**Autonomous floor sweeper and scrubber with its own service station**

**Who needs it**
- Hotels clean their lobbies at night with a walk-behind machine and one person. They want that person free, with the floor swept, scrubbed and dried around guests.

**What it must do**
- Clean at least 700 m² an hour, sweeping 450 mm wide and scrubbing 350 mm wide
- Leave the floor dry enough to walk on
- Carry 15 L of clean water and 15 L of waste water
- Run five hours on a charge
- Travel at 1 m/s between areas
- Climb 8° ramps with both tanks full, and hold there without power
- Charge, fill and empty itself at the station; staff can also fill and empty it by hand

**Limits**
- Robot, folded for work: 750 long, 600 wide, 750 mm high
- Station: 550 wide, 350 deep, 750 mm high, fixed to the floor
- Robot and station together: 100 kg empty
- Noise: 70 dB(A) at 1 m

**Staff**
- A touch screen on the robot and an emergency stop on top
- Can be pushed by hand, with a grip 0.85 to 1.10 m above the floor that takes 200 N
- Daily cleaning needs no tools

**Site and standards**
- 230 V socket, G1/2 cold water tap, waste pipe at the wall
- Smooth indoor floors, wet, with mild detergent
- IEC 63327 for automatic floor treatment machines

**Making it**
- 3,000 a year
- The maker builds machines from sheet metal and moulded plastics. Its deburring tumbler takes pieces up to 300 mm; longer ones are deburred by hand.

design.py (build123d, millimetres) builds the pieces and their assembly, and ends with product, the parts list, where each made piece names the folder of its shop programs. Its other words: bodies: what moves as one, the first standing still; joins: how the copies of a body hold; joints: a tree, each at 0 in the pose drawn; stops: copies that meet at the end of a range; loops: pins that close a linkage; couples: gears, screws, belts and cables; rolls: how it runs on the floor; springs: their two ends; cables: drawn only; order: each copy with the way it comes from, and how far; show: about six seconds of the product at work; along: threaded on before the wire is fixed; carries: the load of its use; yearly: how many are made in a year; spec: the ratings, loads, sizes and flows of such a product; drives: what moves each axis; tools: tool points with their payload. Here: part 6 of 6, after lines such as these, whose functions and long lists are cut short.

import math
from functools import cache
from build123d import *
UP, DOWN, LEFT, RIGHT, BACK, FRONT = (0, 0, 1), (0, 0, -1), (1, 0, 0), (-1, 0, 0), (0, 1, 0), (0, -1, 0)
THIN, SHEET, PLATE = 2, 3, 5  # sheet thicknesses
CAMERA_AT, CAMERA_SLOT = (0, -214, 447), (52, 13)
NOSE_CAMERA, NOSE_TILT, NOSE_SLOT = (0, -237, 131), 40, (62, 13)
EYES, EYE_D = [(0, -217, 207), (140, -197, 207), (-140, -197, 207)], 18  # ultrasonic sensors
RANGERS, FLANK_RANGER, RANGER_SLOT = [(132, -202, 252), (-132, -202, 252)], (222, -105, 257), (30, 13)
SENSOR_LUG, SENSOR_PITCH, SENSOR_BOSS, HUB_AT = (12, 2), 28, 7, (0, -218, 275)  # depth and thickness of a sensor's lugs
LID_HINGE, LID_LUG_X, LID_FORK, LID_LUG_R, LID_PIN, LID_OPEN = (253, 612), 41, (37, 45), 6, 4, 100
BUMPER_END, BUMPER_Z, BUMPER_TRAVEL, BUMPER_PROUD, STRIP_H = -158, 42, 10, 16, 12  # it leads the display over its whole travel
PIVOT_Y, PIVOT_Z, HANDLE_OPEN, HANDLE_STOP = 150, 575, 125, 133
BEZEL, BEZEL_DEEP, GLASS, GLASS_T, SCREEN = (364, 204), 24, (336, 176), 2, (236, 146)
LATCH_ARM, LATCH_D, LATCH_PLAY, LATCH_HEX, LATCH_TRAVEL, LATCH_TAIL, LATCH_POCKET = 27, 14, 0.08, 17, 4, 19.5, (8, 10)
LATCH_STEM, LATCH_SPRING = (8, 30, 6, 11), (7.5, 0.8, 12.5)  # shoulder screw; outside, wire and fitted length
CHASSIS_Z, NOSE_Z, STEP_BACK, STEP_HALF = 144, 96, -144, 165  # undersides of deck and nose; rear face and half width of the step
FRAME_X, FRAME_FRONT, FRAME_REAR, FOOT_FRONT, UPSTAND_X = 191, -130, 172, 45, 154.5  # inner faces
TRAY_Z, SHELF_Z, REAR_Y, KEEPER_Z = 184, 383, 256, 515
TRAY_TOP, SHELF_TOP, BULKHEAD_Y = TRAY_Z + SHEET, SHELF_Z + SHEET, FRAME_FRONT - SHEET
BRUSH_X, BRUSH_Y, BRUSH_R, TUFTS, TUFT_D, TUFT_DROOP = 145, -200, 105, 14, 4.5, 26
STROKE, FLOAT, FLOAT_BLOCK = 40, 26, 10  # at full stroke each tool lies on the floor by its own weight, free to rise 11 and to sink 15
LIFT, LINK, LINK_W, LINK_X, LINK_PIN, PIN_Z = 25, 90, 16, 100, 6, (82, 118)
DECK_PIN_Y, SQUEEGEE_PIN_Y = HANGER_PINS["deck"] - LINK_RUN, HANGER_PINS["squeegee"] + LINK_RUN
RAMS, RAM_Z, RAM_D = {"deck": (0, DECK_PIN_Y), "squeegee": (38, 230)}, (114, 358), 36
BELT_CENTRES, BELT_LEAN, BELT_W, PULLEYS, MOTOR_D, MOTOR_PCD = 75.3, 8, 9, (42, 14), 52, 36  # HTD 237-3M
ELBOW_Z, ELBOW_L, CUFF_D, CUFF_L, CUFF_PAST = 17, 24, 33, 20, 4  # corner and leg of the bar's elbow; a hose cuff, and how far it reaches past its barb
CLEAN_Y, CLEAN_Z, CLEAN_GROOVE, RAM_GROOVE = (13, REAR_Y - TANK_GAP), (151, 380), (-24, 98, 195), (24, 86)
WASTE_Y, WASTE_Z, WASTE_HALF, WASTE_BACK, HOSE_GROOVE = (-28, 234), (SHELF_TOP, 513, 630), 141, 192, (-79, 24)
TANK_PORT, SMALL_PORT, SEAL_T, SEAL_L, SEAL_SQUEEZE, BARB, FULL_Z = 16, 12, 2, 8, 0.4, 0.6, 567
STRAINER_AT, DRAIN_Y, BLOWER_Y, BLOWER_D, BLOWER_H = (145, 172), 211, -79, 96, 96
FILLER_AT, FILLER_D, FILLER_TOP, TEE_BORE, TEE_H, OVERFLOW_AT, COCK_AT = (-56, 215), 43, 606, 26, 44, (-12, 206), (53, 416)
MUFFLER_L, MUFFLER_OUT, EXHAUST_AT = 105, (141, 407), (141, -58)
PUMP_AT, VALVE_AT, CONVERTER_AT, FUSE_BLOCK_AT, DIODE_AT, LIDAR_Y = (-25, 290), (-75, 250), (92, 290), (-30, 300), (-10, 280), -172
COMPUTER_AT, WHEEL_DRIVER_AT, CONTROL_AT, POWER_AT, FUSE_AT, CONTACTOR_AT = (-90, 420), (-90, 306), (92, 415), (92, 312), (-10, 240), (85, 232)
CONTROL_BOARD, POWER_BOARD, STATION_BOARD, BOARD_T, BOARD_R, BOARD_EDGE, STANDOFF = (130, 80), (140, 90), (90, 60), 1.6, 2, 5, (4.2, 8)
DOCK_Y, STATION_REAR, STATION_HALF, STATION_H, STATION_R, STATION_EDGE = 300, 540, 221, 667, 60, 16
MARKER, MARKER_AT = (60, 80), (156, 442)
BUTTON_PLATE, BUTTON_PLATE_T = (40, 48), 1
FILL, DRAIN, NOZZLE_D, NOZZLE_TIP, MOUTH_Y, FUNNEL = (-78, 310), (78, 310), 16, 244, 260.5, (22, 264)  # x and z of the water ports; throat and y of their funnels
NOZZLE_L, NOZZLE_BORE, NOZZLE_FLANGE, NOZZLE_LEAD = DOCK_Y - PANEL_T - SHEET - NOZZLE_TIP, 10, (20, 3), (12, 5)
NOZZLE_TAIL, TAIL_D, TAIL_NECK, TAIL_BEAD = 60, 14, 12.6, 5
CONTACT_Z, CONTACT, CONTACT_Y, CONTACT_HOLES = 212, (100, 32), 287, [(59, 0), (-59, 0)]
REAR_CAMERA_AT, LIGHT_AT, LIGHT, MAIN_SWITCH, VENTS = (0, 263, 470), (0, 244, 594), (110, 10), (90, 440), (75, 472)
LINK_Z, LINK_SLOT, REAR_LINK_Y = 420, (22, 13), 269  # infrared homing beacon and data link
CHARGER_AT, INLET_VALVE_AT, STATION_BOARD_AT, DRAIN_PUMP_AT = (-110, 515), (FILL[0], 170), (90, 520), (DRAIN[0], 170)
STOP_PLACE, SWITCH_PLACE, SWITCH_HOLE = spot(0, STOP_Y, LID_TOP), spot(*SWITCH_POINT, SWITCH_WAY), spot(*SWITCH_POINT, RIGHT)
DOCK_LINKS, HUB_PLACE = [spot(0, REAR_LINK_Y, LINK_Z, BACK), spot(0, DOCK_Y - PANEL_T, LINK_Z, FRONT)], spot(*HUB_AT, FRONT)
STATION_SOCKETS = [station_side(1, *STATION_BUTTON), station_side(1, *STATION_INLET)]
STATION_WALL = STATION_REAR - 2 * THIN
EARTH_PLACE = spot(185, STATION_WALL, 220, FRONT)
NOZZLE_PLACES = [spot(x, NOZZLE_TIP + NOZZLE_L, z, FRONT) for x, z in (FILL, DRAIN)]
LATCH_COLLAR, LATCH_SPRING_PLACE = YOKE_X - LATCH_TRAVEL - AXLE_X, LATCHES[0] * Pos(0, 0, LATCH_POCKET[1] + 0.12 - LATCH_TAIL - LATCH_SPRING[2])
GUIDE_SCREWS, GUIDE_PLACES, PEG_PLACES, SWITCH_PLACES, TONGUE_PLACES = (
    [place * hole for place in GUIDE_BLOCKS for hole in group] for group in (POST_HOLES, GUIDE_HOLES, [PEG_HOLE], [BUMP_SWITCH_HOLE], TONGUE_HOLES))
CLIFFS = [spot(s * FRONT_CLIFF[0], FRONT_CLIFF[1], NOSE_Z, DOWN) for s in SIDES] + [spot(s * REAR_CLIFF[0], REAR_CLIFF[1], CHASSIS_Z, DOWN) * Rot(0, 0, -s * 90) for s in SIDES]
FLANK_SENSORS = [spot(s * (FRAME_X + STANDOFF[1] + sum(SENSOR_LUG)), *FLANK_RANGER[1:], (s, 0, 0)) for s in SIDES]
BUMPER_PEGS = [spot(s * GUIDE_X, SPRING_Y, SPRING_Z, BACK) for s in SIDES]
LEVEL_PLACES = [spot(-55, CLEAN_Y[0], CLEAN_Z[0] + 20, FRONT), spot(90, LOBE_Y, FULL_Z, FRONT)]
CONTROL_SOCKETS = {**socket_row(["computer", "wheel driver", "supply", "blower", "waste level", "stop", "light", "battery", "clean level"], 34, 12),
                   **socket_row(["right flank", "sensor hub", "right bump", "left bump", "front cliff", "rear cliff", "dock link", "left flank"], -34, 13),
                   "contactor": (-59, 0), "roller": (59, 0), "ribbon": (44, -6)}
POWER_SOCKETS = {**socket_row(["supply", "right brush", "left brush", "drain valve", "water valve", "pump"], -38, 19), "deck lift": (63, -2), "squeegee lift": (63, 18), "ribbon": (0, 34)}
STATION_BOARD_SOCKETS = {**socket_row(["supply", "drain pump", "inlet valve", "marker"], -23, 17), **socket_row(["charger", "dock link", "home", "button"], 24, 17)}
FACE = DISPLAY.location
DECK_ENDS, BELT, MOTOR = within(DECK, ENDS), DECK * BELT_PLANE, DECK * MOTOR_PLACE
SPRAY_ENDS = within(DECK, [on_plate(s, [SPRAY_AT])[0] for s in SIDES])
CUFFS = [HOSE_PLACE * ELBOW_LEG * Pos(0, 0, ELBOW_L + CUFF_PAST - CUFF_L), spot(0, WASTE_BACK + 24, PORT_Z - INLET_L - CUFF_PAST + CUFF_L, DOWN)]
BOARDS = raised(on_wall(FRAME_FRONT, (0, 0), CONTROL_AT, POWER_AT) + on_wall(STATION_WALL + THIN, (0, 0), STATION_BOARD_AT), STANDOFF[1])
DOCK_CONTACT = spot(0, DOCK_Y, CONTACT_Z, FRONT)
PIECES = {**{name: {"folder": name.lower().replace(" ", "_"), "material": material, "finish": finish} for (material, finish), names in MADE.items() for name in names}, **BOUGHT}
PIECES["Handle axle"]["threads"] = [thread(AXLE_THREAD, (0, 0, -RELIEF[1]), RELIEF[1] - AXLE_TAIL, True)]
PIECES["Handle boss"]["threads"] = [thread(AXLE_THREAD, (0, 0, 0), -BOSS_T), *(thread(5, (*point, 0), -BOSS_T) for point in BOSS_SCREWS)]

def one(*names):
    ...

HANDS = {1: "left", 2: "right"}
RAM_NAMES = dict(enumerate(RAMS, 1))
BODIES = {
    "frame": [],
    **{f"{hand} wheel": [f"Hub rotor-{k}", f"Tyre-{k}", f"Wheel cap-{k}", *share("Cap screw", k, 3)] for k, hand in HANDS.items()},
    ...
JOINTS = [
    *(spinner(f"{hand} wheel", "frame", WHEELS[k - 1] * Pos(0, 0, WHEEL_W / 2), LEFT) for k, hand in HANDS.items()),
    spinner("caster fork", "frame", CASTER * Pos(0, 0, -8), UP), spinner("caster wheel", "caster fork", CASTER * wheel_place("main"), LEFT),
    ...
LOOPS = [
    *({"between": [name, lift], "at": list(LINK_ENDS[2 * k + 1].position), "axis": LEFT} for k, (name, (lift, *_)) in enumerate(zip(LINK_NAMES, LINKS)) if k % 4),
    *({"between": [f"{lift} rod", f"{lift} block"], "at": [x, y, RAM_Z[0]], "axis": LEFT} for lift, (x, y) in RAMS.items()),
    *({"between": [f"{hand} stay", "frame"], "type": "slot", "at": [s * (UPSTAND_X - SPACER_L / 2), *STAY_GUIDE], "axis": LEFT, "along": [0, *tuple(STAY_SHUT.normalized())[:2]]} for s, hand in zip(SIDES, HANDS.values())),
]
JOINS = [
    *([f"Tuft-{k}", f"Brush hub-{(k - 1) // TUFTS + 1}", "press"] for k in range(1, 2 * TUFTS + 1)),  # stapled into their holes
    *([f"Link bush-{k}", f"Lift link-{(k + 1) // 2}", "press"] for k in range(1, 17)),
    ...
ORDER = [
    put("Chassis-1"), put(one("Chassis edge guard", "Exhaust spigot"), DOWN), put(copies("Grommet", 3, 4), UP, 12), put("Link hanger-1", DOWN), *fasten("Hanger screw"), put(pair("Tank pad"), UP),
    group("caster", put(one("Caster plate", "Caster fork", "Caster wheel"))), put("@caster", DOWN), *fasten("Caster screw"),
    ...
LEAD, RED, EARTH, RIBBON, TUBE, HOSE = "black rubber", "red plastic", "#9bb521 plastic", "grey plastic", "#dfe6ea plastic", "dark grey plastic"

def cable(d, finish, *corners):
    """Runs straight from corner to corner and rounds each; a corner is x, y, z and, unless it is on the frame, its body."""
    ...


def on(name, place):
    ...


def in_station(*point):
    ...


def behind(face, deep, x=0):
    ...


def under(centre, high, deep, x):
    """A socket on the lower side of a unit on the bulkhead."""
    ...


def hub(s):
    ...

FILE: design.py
def computer(x):
    return under(COMPUTER_AT, 92, 38, x)


def wheel_driver(x):
    return under(WHEEL_DRIVER_AT, 92, 31, x)


def converter(y):
    return -FRAME_X - SHEET - 11, CONVERTER_AT[0] + y, CONVERTER_AT[1] + 36


def fuse_block(y, row):
    return -FRAME_X - SHEET - 9, FUSE_BLOCK_AT[0] + y, FUSE_BLOCK_AT[1] + row * 22


def diode(y, row):
    return FRAME_X + SHEET + 8, DIODE_AT[0] + y, DIODE_AT[1] + row * 20


def sensor_hub(x, z):
    return HUB_AT[0] + x, HUB_AT[1] + 14, HUB_AT[2] + z


def cliff(k, x):
    return on("frame", CLIFFS[k] * Pos(x, 0, 7))


def charger(x):
    return in_station(CHARGER_AT[0] + x, STATION_WALL - 25.5, CHARGER_AT[1] - 106.5)


def control(name):
    return on("frame", BOARDS[0] * Pos(*CONTROL_SOCKETS[name], BOARD_T))


def power(name):
    return on("frame", BOARDS[1] * Pos(*POWER_SOCKETS[name], BOARD_T))


def station(name):
    return on("station", BOARDS[2] * Pos(*STATION_BOARD_SOCKETS[name], BOARD_T))


# Plus and minus of the heavy circuits are single cores: 10 mm2 (6 across), 4 mm2 (4.5) and 1.5 mm2 (3). Any other lead has all the cores of its unit.
# The ties that hold the leads every 100 mm, and the hoses' clips, are not drawn
# Rails
#   Battery, 25.6 V, 60 A: the battery through the 60 A fuse. The station charges it with 20 A through the charge diode and its 30 A fuse, so the bare pads are dead.
#   Drives, 25.6 V, 60 A: the battery rail through the contactor to the wheel driver, and from its terminals, plus and minus, to the fuse block:
#   blower 10 A on a 15 A fuse, roller motor 5 A on 10 A, power board 5 A on 7.5 A.
#   12 V, 10 A: the converter, fed through the 10 A fuse and the main switch and returned to the fuse block's minus bar; computer with lidar, cameras and screen (3.5 A), control board (1 A).
#   5 V, 1 A and 3.3 V: on the control board.
#   Station: 230 V, 3 A to the charger, outside the wet bay, with an earth wire to the frame; 29.2 V, 20 A to the contacts; 24 V, 1.5 A to the station board.
# Drives and sensors, each on the cable of its name
#   Hub motors with their encoders and brakes (3 x 2.5 mm2 and signal cores): wheel driver, 30 A peak each, commanded over CAN; the brakes close when it has no power.
#   Blower and roller motor: their own drivers, with a speed signal from the control board.
#   Actuators with their Hall sensors: bridges on the power board, 2 A each. Pump, water valve and drain valve: low-side switches on the power board, 1.5 A each.
#   Brush motors: each on a 1 A fuse and a bridge of the power board that limits it to 1.5 A; the control board reads each one's shunt and stops a brush that has stalled.
#   Plus on pin 2 of its plug turns a brush clockwise from above, as the left one runs; the right one's bridge is reversed.
#   Stop button: in the feed of the contactor's coil, so it cuts all drives. Flank, cliff, bump and level sensors and the light bar: control board; the front shell's sensors through their hub.
#   Lidar, cameras and screen: computer. Drain pump, inlet valve, marker, home switch and button: station board.
#   Dock links: the robot asks for water ten times a second until its level gauge, on an analogue input, reads full (2 kPa, 3.2 V); the inlet valve shuts when the asking stops.
CABLES = [
    # The suction hose is a stretch hose, 300 long closed and 520 free. It is fitted squeezed, to 450 with the squeegee raised and 490 at the lift's full stroke, so it never pulls on the squeegee.
    cable(30, HOSE, on("squeegee", CUFFS[0] * Pos(0, 0, CUFF_L)), (-1, 237, 136), (3, 229, 385), (3, 219, 491), on("frame", CUFFS[1] * Pos(0, 0, CUFF_L))),  # suction hose
    cable(30, HOSE, (MUFFLER_OUT[0], BLOWER_Y, MUFFLER_OUT[1]), (149, -75, 331), (149, -48, 278), (*EXHAUST_AT, CHASSIS_Z + 28)),  # exhaust hose
    cable(16, TUBE, (*OVERFLOW_AT, CLEAN_Z[1] - 4), (*OVERFLOW_AT, CHASSIS_Z - 4)),  # overflow hose
    cable(8, TUBE, (STRAINER_AT[0], PUMP_AT[0], STRAINER_AT[1] + 30), (145, -25, 213), (166, -25, 243), (FRAME_X - 25, PUMP_AT[0], PUMP_AT[1] - 36)),  # strainer to pump
    cable(8, TUBE, (FRAME_X - 9, PUMP_AT[0], PUMP_AT[1] - 36), (182, -14, 193), (176, -79, 192), (FRAME_X - 19, VALVE_AT[0], VALVE_AT[1] - 25)),  # pump to water valve
    cable(8, TUBE, (FRAME_X - 19, VALVE_AT[0], VALVE_AT[1] + 25), (181, -72, 299), (129, -15, 357), (150, -20, 267), (170, -54, 214), (170, -62, 153), (193, -12, 165), (222, 17, 143),
          on("deck", SPRAY_ENDS[0] * Pos(0, 20, 11.5))),  # water valve to spray bar
    cable(6, RED, (134, -110, 325), (157, -109, 319), (126, -86, 235), (173, -193, 253), (122, -165, 205), (-16, -185, 205), (-21, -146, 206), under(FUSE_AT, 24, 24, -11)),  # battery plus to fuse
    cable(6, RED, under(FUSE_AT, 24, 24, 11), (8, -148, 202), (35, -145, 207), (55, -139, 203), (69, -147, 207), under(CONTACTOR_AT, 32, 40, -11)),  # fuse to contactor
    cable(6, RED, under(CONTACTOR_AT, 32, 40, 11), (97, -156, 198), (97, -197, 195), (41, -194, 219), (-90, -190, 227), (-91, -151, 236), wheel_driver(0)),  # contactor to wheel driver
    cable(6, LEAD, (134, -102, 325), (191, -83, 298), (164, -113, 251), (147, -178, 256), (115, -185, 244), (-53, -178, 251), (-90, -130, 215), wheel_driver(-22)),  # battery minus to wheel driver
    cable(9, LEAD, hub(1), (120, 63, 36), (134, 91, 136), (181, 38, 136), (213, -25, 134), (211, -32, 212), (205, -143, 195), (105, -208, 327), (14, -183, 220), (-52, -198, 204),
          wheel_driver(48)),  # left hub motor
    cable(9, LEAD, hub(-1), (-118, 62, 56), (-156, 76, 136), (-177, 24, 133), (-194, 8, 162), (-202, -26, 192), (-198, -67, 222), (-223, -129, 217), (-132, -152, 221),
          wheel_driver(-40)),  # right hub motor
    cable(4.5, RED, wheel_driver(-48), (-138, -146, 237), (-199, -146, 236), (-202, -52, 239), fuse_block(-22, -1)),  # plus to fuse block
    cable(4.5, LEAD, wheel_driver(-26), (-116, -156, 232), (-200, -153, 230), (-203, -30, 232), fuse_block(0, -1)),  # minus to fuse block
    cable(5, LEAD, on("deck", MOTOR * Pos(0, MOTOR_D / 2, -50)), (-136, -54, 184), (-112, 14, 177), (-165, 1, 179), (-207, 5, 178), (-197, -21, 249), fuse_block(22, -1)),  # roller motor supply
    cable(4.5, RED, (30, REAR_Y + 12, CONTACT_Z + 16), (38, 263, 243), (138, 262, 246), (200, 220, 241), (210, 15, 234), diode(11, -1)),  # pad plus to charge diode
    cable(4.5, LEAD, (-30, REAR_Y + 12, CONTACT_Z + 16), (-24, 272, 249), (71, 269, 237), (136, 261, 237), (203, 215, 234), (198, -18, 226), diode(-11, -1)),  # pad minus to charge diode
    cable(4.5, RED, diode(11, 1), (204, -17, 347), (219, -97, 342), (134, -94, 345)),  # charge diode to battery plus
    cable(4.5, LEAD, diode(-11, 1), (204, -21, 339), (214, -94, 339), (134, -94, 339)),  # charge diode to battery minus
    cable(5, LEAD, fuse_block(-22, 1), (-203, -54, 342), (-197, -146, 344), (-165, -171, 340), (-18, -174, 290), (44, -166, 274), power("supply")),  # power board supply
    cable(6, LEAD, fuse_block(0, 1), (-200, -39, 411), (-198, -127, 479), (-69, -126, 478), (-70, -121, 408), (-28, BLOWER_Y - 29, SHELF_TOP + 22)),  # blower supply
    cable(3, RED, under(FUSE_AT, 24, 24, 16), (16, -135, 204), (-42, -143, 207), (-206, -139, 196), (-201, -124, 290), (-208, -53, 375), (-206, 29, 459),
          (-205, MAIN_SWITCH[0] - 11, MAIN_SWITCH[1])),  # fuse to main switch
    cable(3, RED, (-205, MAIN_SWITCH[0], MAIN_SWITCH[1] - 11), converter(0)),  # main switch to converter
    cable(3, LEAD, converter(26), (-212, 118, 346), (-214, -8, 346), fuse_block(22, 1)),  # converter minus
    cable(3, LEAD, converter(-26), (-210, 66, 356), (-211, -60, 356), (-196, -142, 360), (-138, -150, 358), computer(-48)),  # converter to computer
    cable(3, LEAD, converter(-18), (-203, 74, 385), (-199, -20, 470), (-198, -100, 500), (-155, -158, 491), (-40, -150, 491), (68, -160, 482), (68, -160, 449),
          control("supply")),  # converter to control board
    cable(4, LEAD, on("handle", FACE * Pos(SCREEN[0] / 2, -40, -GLASS_T - 8)), (136, -238, 510, "handle"), (168, -234, 538, "handle"), (167, -179, 538, "handle"), (188, -104, 556, "handle"),
          (178, 96, 551, "handle"), (181, 110, 620, "handle"), (188, 135, 600, "handle"), (212, 150, 574, "handle"), (117, 150, 576), (145, 152, 524), (145, 102, 532), (144, -128, 523),
          (150, -188, 490), (11, -170, 482), (25, -190, 369), (-63, -196, 350), (-50, -152, 356), computer(48)),  # screen
    cable(3, LEAD, control("computer"), (44, -156, 449), (12, -156, 449), (11, -166, 360), (-50, -159, 362), computer(40)),  # CAN to computer
    cable(3, LEAD, control("wheel driver"), (56, -164, 449), (16, -164, 440), (14, -150, 330), (4, -148, 300),
          (WHEEL_DRIVER_AT[0] + 69, BULKHEAD_Y - 15, WHEEL_DRIVER_AT[1] - 10)),  # CAN to wheel driver
    cable(3, LEAD, control("battery"), (129, -199, 452), (183, -149, 450), (177, -146, 301), (170, -146, 234), (144, -113, 227), (152, -126, 283), (150, -108, 345), (134, -110, 344)),  # CAN to battery
    cable(3, LEAD, (-28, LIDAR_Y + 14, TRAY_TOP + 8), (-150, -160, 195), (-150, -178, 245), (-126, -181, 355), (-127, -154, 355), computer(-40)),  # lidar
    cable(3, LEAD, (0, NOSE_CAMERA[1] + 24, NOSE_CAMERA[2]), (0, -196, 133), (-86, -177, 130), (-83, -151, 123), (-81, -110, 124), (-22, -110, 123), (-22, -110, 173), (-190, -45, 174),
          (-206, -41, 200), (-199, -141, 201), (-158, -169, 238), (-116, -179, 301), (-116, -177, 359), (-116, -151, 358), computer(-26)),  # depth camera
    cable(3, LEAD, behind(CAMERA_AT, 13, -26), (-50, -202, 447), (-56, -199, 266), (-95, -206, 264), (-100, -202, 351), (-61, -174, 357), (-63, -146, 354), computer(22)),  # front camera
    cable(3, LEAD, (-26, REAR_CAMERA_AT[1] - 13, REAR_CAMERA_AT[2]), (-70, 245, 470), (-95, 234, 520), (-147, 140, 519), (-147, -118, 519), (-122, -172, 485), (-88, -178, 461), (-88, -179, 352),
          (-94, -150, 357), computer(0)),  # rear camera
    cable(3, LEAD, control("blower"), (80, -156, 449), (80, -156, 484), (50, -118, 484), (46, -114, 410), (32, BLOWER_Y - 24, SHELF_TOP + 22)),  # blower signal
    cable(3, LEAD, control("waste level"), (92, -156, 449), (92, -156, 490), (90, -138, 530), (90, -138, 566), on("frame", LEVEL_PLACES[1] * Pos(0, 0, SEAL_T + 8))),  # waste level
    cable(3, LEAD, control("stop"), (104, -156, 449), (104, -156, 496), (146, -114, 533), (146, 150, 540), (104, 204, 590), (76, 222, 596), (72, 222, 530), (36, 222, 530), (34, 226, 626, "lid"),
          (30, 175, 642, "lid"), (24, 138, 643, "lid"), (24, 112, 626, "lid"), on("lid", STOP_PLACE * Pos(9, 6, -26))),  # stop button
    cable(3, LEAD, control("light"), (116, -156, 449), (116, -156, 488), (150, -112, 524), (150, 150, 525), (100, 206, 526), (26, 204, 526), (24, 210, 594),
          (24, LIGHT_AT[1] - 6, LIGHT_AT[2])),  # light bar
    cable(3, LEAD, control("clean level"), (142, -174, 441), (141, -151, 418), (173, -161, 284), (166, -148, 207), (146, -77, 189), (113, -93, 166), (84, -29, 171), (-56, -27, 155),
          on("frame", LEVEL_PLACES[0] * Pos(0, 0, SEAL_T + 8))),  # clean level
    cable(3, LEAD, control("roller"), (157, -174, 432), (176, -149, 354), (78, -159, 265), (133, -135, 243), (170, -129, 230), (169, -42, 154), (63, -21, 171), (-142, -52, 182),
          on("deck", MOTOR * Pos(0, MOTOR_D / 2, -70))),  # roller motor signal
    cable(3, LEAD, control("contactor"), (33, -157, 415), (20, -156, 400), (18, -155, 279), (31, -160, 235), (CONTACTOR_AT[0] - 27, BULKHEAD_Y - 27, CONTACTOR_AT[1])),  # contactor coil
    cable(1, RIBBON, control("ribbon"), (136, -158, 409), (122, -158, 395), (122, -158, 360), (92, -158, 346), power("ribbon")),  # ribbon to power board
    cable(3, LEAD, control("right flank"), (46, -160, 381), (30, -184, 360), (-120, -182, 331), (-191, -154, 299), (-204, -130, 285),
          on("frame", FLANK_SENSORS[1] * Pos(-9, -6.4, -7))),  # right flank sensor
    cable(4, LEAD, control("sensor hub"), (60, -198, 381), (80, -198, 470), (40, -202, 470), (24, -204, 330), sensor_hub(24, 10)),  # sensor hub
    cable(3, LEAD, sensor_hub(-36, 5), (-70, -203, 280), (-95, -197, 252), behind(RANGERS[1], 10, 15)),  # right range sensor
    cable(3, LEAD, sensor_hub(36, 5), (70, -203, 280), (95, -197, 252), behind(RANGERS[0], 10, -15)),  # left range sensor
    cable(3, LEAD, sensor_hub(-36, -5), (-60, -204, 270), (-108, -194, 207), behind(EYES[2], 10, 9)),  # right ultrasonic sensor
    cable(3, LEAD, sensor_hub(36, -5), (60, -204, 270), (108, -194, 207), behind(EYES[1], 10, -9)),  # left ultrasonic sensor
    cable(3, LEAD, sensor_hub(-26, -10), (-26, -207, 207), behind(EYES[0], 10, -9)),  # middle ultrasonic sensor
    cable(3, LEAD, control("left flank"), (135, -166, 369), (188, -152, 326), (209, -126, 291), on("frame", FLANK_SENSORS[0] * Pos(-9, 6.4, -7))),  # left flank sensor
    cable(3, LEAD, control("right bump"), (73, -161, 385), (81, -176, 306), (133, -167, 251), (142, -113, 227), (137, -86, 233), (140, -72, 158), (2, -91, 160), (-14, -112, 165), (-10, -120, 124),
          (-93, -132, 120), (-85, -148, 120), (-88, -163, 120), (-116, -167, 120), (-116, -167, 84), (-112, -155, 72), on("frame", SWITCH_PLACES[1] * Pos(-12, 0, 3))),  # right bump switch
    cable(3, LEAD, control("left bump"), (88, -164, 381), (100, -164, 300), (145, -168, 252), (149, -110, 222), (164, -64, 223), (164, -75, 156), (135, -80, 165), (13, -72, 155), (8, -111, 159),
          (8, -111, 124), (83, -130, 115), (87, -151, 129), (92, -163, 122), (116, -167, 120), (116, -167, 84), (112, -155, 72), on("frame", SWITCH_PLACES[0] * Pos(12, 0, 3))),  # left bump switch
    cable(3, LEAD, control("front cliff"), (112, -190, 329), (138, -173, 303), (135, -174, 268), (140, -145, 207), (133, -75, 208), (168, -80, 159), (36, -102, 172), (-1, -123, 150), (15, -74, 122),
          (84, -87, 140), (74, -119, 130), (93, -172, 111), (121, -164, 113), (114, -181, 70), (45, -175, 85), (40, -203, 85), on("frame", CLIFFS[0] * Pos(0, -6, 7))),  # front cliff sensors
    cable(3, LEAD, cliff(0, -6), (26, -227, 86), (-26, -227, 86), cliff(1, 6)),  # right front cliff sensor
    cable(3, LEAD, control("rear cliff"), (115, -148, 372), (192, -143, 323), (207, -123, 303), (217, 98, 199), (196, 190, 164), (193, 228, 147), (157, 206, 127), cliff(2, -6)),  # rear cliff sensors
    cable(3, LEAD, cliff(2, 6), (140, 250, 135), (70, 268, 140), (-70, 268, 140), (-140, 250, 135), cliff(3, -6)),  # right rear cliff sensor
    cable(3, LEAD, control("dock link"), (124, -164, 380), (185, -150, 383), (203, -120, 389), (202, 191, 398), (135, 244, 440), (41, 258, 447), (30, 261, 419),
          (LINK_SLOT[0] / 2, REAR_LINK_Y - 9, LINK_Z)),  # dock link
    cable(3, LEAD, power("right brush"), (63, -158, 274), (101, -159, 256), (135, -151, 241), (139, -100, 216), (148, -81, 216), (149, -80, 176), (0, -92, 176), (-14, -106, 160), (-14, -104, 116),
          (-87, -102, 122), (-87, -166, 124), (-116, -170, 120), (-116, -170, 82), (-100, BRUSH_Y + 14, NOSE_Z - 16)),  # right brush motor
    cable(3, LEAD, power("left brush"), (83, -153, 271), (111, -150, 267), (135, -145, 211), (138, -101, 211), (147, -70, 212), (164, -71, 160), (40, -97, 161), (19, -104, 157), (18, -102, 124),
          (87, -109, 114), (88, -174, 126), (117, -173, 120), (112, -166, 73), (100, BRUSH_Y + 14, NOSE_Z - 16)),  # left brush motor
    cable(3, LEAD, power("drain valve"), (101, -161, 273), (166, -153, 268), (204, -142, 226), (208, 205, 226), (132, 263, 254), (82, 274, 262), (82, 245, 262),
          (DRAIN[0], DRAIN_Y + 14, 262)),  # drain valve
    cable(3, LEAD, power("water valve"), (120, -154, 274), (146, -152, 252), (155, -118, 249), (164, -113, 246), (FRAME_X - 19, VALVE_AT[0] - 13, VALVE_AT[1] + 4)),  # water valve
    cable(3, LEAD, power("pump"), (140, -152, 273), (142, -149, 252), (141, -94, 252), (125, -31, 280), (143, -28, 330), (FRAME_X - 32, PUMP_AT[0], PUMP_AT[1] + 44)),  # pump
    cable(3, LEAD, power("deck lift"), (155, -154, 310), (164, -152, 288), (155, -147, 225), (124, -118, 225), (127, -71, 302), (126, -60, 374), (0, -20, 374), (0, 24, 373), (1, 24, 325),
          on("deck actuator", Pos(0, DECK_PIN_Y - RAM_D / 2, 320))),  # deck actuator
    cable(3, LEAD, power("squeegee lift"), (155, -156, 330), (202, -143, 329), (216, 0, 318), (207, 208, 277), (133, 262, 272), (56, 275, 263), (56, 250, 262),
          on("squeegee actuator", Pos(*RAMS["squeegee"], 262) * Pos(15, 10))),  # squeegee actuator
    cable(16, TUBE, in_station(INLET_VALVE_AT[0], STATION_WALL - 24, INLET_VALVE_AT[1] + 52), (-78, 522, 330, "station"), (-78, 400, 310, "station"),
          on("station", NOZZLE_PLACES[0] * Pos(0, 0, -NOZZLE_TAIL))),  # inlet valve to fill nozzle
    cable(16, TUBE, on("station", NOZZLE_PLACES[1] * Pos(0, 0, -NOZZLE_TAIL)), (78, 400, 310, "station"), (78, 522, 330, "station"),
          in_station(DRAIN_PUMP_AT[0], STATION_WALL - 24, DRAIN_PUMP_AT[1] + 52)),  # drain nozzle to drain pump
    cable(7, LEAD, on("station", STATION_SOCKETS[1] * Pos(3, 0, -26)), (160, 496, 277, "station"), (160, 496, 364, "station"), (-143, 510, 364, "station"), charger(-33)),  # mains to charger
    cable(3, EARTH, on("station", STATION_SOCKETS[1] * Pos(3, -7, -26)), (178, 502, 268, "station"), (185, 531, 250, "station"), on("station", EARTH_PLACE * Pos(0, 4, 1.6))),  # earth
    cable(4.5, RED, charger(-14), (-124, 510, 380, "station"), (-113, 440, 380, "station"), (-112, 440, 212, "station"), (25, 360, 206, "station"),
          on("station", DOCK_CONTACT * Pos(25, 0))),  # charger plus to contacts
    cable(4.5, LEAD, charger(-8), (-118, 506, 401, "station"), (-108, 442, 389, "station"), (-108, 438, 231, "station"), (-20, 369, 232, "station"),
          on("station", DOCK_CONTACT * Pos(-25, 0))),  # charger minus to contacts
    cable(3, LEAD, charger(33), (-77, 510, 392, "station"), (0, 510, 392, "station"), (64, 510, 460, "station"), (64, 510, 497, "station"), station("supply")),  # station board supply
    cable(3, LEAD, charger(11), (-99, 510, 386, "station"), (10, 504, 386, "station"), (20, 506, 544, "station"), (66, 510, 544, "station"), station("charger")),  # charger enable
    cable(3, LEAD, station("home"), (100, 496, 545, "station"), (28, 470, 482, "station"), (0, 439, 395, "station"), (2, 438, 228, "station"), (-13, 335, 248, "station"),
          on("station", DOCK_CONTACT)),  # home switch
    cable(3, LEAD, station("dock link"), (82, 490, 544, "station"), (0, 350, 420, "station"), on("station", DOCK_LINKS[1] * Pos(0, 0, -sum(SENSOR_LUG)))),  # station dock link
    cable(3, LEAD, station("drain pump"), (81, 505, 497, "station"), (110, 440, 400, "station"), (110, 440, 300, "station"), (124, 460, 170, "station"),
          in_station(DRAIN_PUMP_AT[0] + 24, STATION_WALL - 76, DRAIN_PUMP_AT[1])),  # drain pump

    cable(3, LEAD, station("inlet valve"), (101, 498, 508, "station"), (-3, 445, 399, "station"), (-2, 437, 301, "station"), (-18, 530, 140, "station"),
          in_station(INLET_VALVE_AT[0] + 14, STATION_WALL - 22, INLET_VALVE_AT[1] - 36)),  # inlet valve
    cable(3, LEAD, station("marker"), (115, 490, 497, "station"), (156, 400, 442, "station"), in_station(MARKER_AT[0], DOCK_Y + 8, MARKER_AT[1])),  # marker
    cable(3, LEAD, station("button"), (107, 500, 544, "station"), (172, 420, 470, "station"), (172, 381, 432, "station"), on("station", STATION_SOCKETS[0] * Pos(0, 0, BUTTON_PLATE_T - 24))),  # station button
]

product = {
    "name": "Commercial floor cleaning robot with its station",
    "yearly": 3000,
    "pieces": PIECES,
    "bodies": BODIES,
    "joins": JOINS,
    "joints": JOINTS,
    "loops": LOOPS,
    "stops": [
        *({"joint": "handle", "at": angle, "between": one("Yoke", "Latch stem")} for angle in (0, HANDLE_STOP)),
        *({"joint": "latch", "at": travel, "between": one("Latch bolt", stop)} for travel, stop in ((0, "Left frame"), (LATCH_TRAVEL, "Yoke"))),
        {"joint": "lid", "at": 0, "between": one("Top lid", "Front shell")}, {"joint": "lid", "at": LID_OPEN, "between": ["Lid stay-1", "Spacer-3"]},
        *({"joint": "bumper", "at": travel, "between": one("Bumper tongue", "Bumper guide")} for travel in (0, BUMPER_TRAVEL)),
        *({"joint": f"{RAM_NAMES[k]} float", "at": travel, "between": [f"Float block-{k}", ear]} for k, ear in enumerate(one("Deck bracket", "Squeegee carrier"), 1) for travel in (0, FLOAT)),
        {"joint": "filter cartridge", "at": 0, "between": one("Filter cartridge", "Air filter")},
        {"joint": "bin", "at": 0, "between": one("Bin", "Bin rail")}, {"joint": "undock", "at": 0, "between": one("Station contact", "Charge contact")},
    ],
    "couples": [{"follows": "roller rotor", "drive": "roller", "between": one("Motor pulley", "Roller pulley"), "belt": "Belt-1"}],
    "springs": [
        *({"copy": f"Bumper spring-{k}", "from": ["bumper", list(BUMPER_PEGS[k - 1].position)], "to": ["frame", list(PEG_PLACES[k - 1].position)]} for k in HANDS),
        {"copy": "Latch spring-1", "from": ["frame", list(LATCH_SPRING_PLACE.position)], "to": ["latch", list((LATCH_SPRING_PLACE * Pos(0, 0, LATCH_SPRING[2])).position)]},
    ],
    "rolls": {"along": FRONT, "wheels": [["left wheel", "Tyre-1"], ["right wheel", "Tyre-2"], ["caster wheel", "Caster wheel-1"]]},
    "drives": [
        *({"joint": f"{hand} wheel", "by": [f"Hub stator-{k}", f"Hub rotor-{k}"], "rated": 8, "peak": 15, "speed": 990, "brake": True} for k, hand in HANDS.items()),
        *({"joint": f"{hand} brush", "by": [f"Brush motor-{k}", f"Brush spindle-{k}"], "rated": 0.6, "peak": 1.5, "speed": 720} for k, hand in HANDS.items()),
        *({"joint": f"{lift} lift", "by": [f"Actuator-{k}", f"Actuator rod-{k}"], "rated": 400, "peak": 500, "speed": 10, "brake": True} for k, lift in RAM_NAMES.items()),  # a self-locking screw holds
        {"joint": "roller", "by": one("Roller motor", "Roller rotor"), "rated": 1.1, "peak": 2.5, "speed": 5400},
        {"joint": "impeller", "by": one("Blower", "Impeller"), "rated": 0.1, "peak": 0.2, "speed": 120000},
    ],
    "tools": [{"on": "Clean tank-1", "at": [0, sum(CLEAN_Y) / 2, sum(CLEAN_Z) / 2], "payload_kg": 15}, {"on": "Waste tank-1", "at": [0, sum(WASTE_Y) / 2, WASTE_Z[1] - 30], "payload_kg": 15}],
    "cables": CABLES,
    "order": ORDER,
    "show": [
        {"move": {"roll": 300, "undock": 300}, "seconds": 1},
        {"move": {"deck lift": LIFT, "squeegee lift": LIFT, "left brush": -180, "right brush": 180, "roller": -360, "impeller": 720}, "seconds": 0.6},
        {"move": {"deck lift": STROKE, "squeegee lift": STROKE, "deck float": STROKE - LIFT, "squeegee float": STROKE - LIFT}, "seconds": 0.3},
        {"move": {"roll": 900, "undock": 900, "left brush": -1080, "right brush": 1080, "roller": -2520, "impeller": 3600}, "seconds": 2, "steady": True},
        {"move": {"deck lift": 0, "squeegee lift": 0, "deck float": 0, "squeegee float": 0, "handle": HANDLE_OPEN}, "seconds": 1},
        *({"move": {"latch": travel}, "seconds": 0.2} for travel in (LATCH_TRAVEL, 0)),
        {"move": {"handle": 0, "roll": 0, "undock": 0}, "seconds": 1.5},
    ],
    "carries": [{"on": ["Shelf-1"], "newtons": 180}],  # the full waste tank
    "spec": {"grams": 87000, "size": [None, None, 667], "volts": 25.6, "watts": 250, "run_hours": 5,
             "loads": [{"joint": "handle", "newtons": 200}, {"in": "Waste tank-1", "bar": 0.15}],  # the tank bears it as a vacuum
             "flows": [{"of": "water", "bar": 0.2, "in": [FILL[0], NOZZLE_TIP + NOZZLE_L + NOZZLE_TAIL - 2, FILL[1]], "out": [FILL[0], CLEAN_Y[1] - 25, FILL[1]], "bore": 8}]},
}
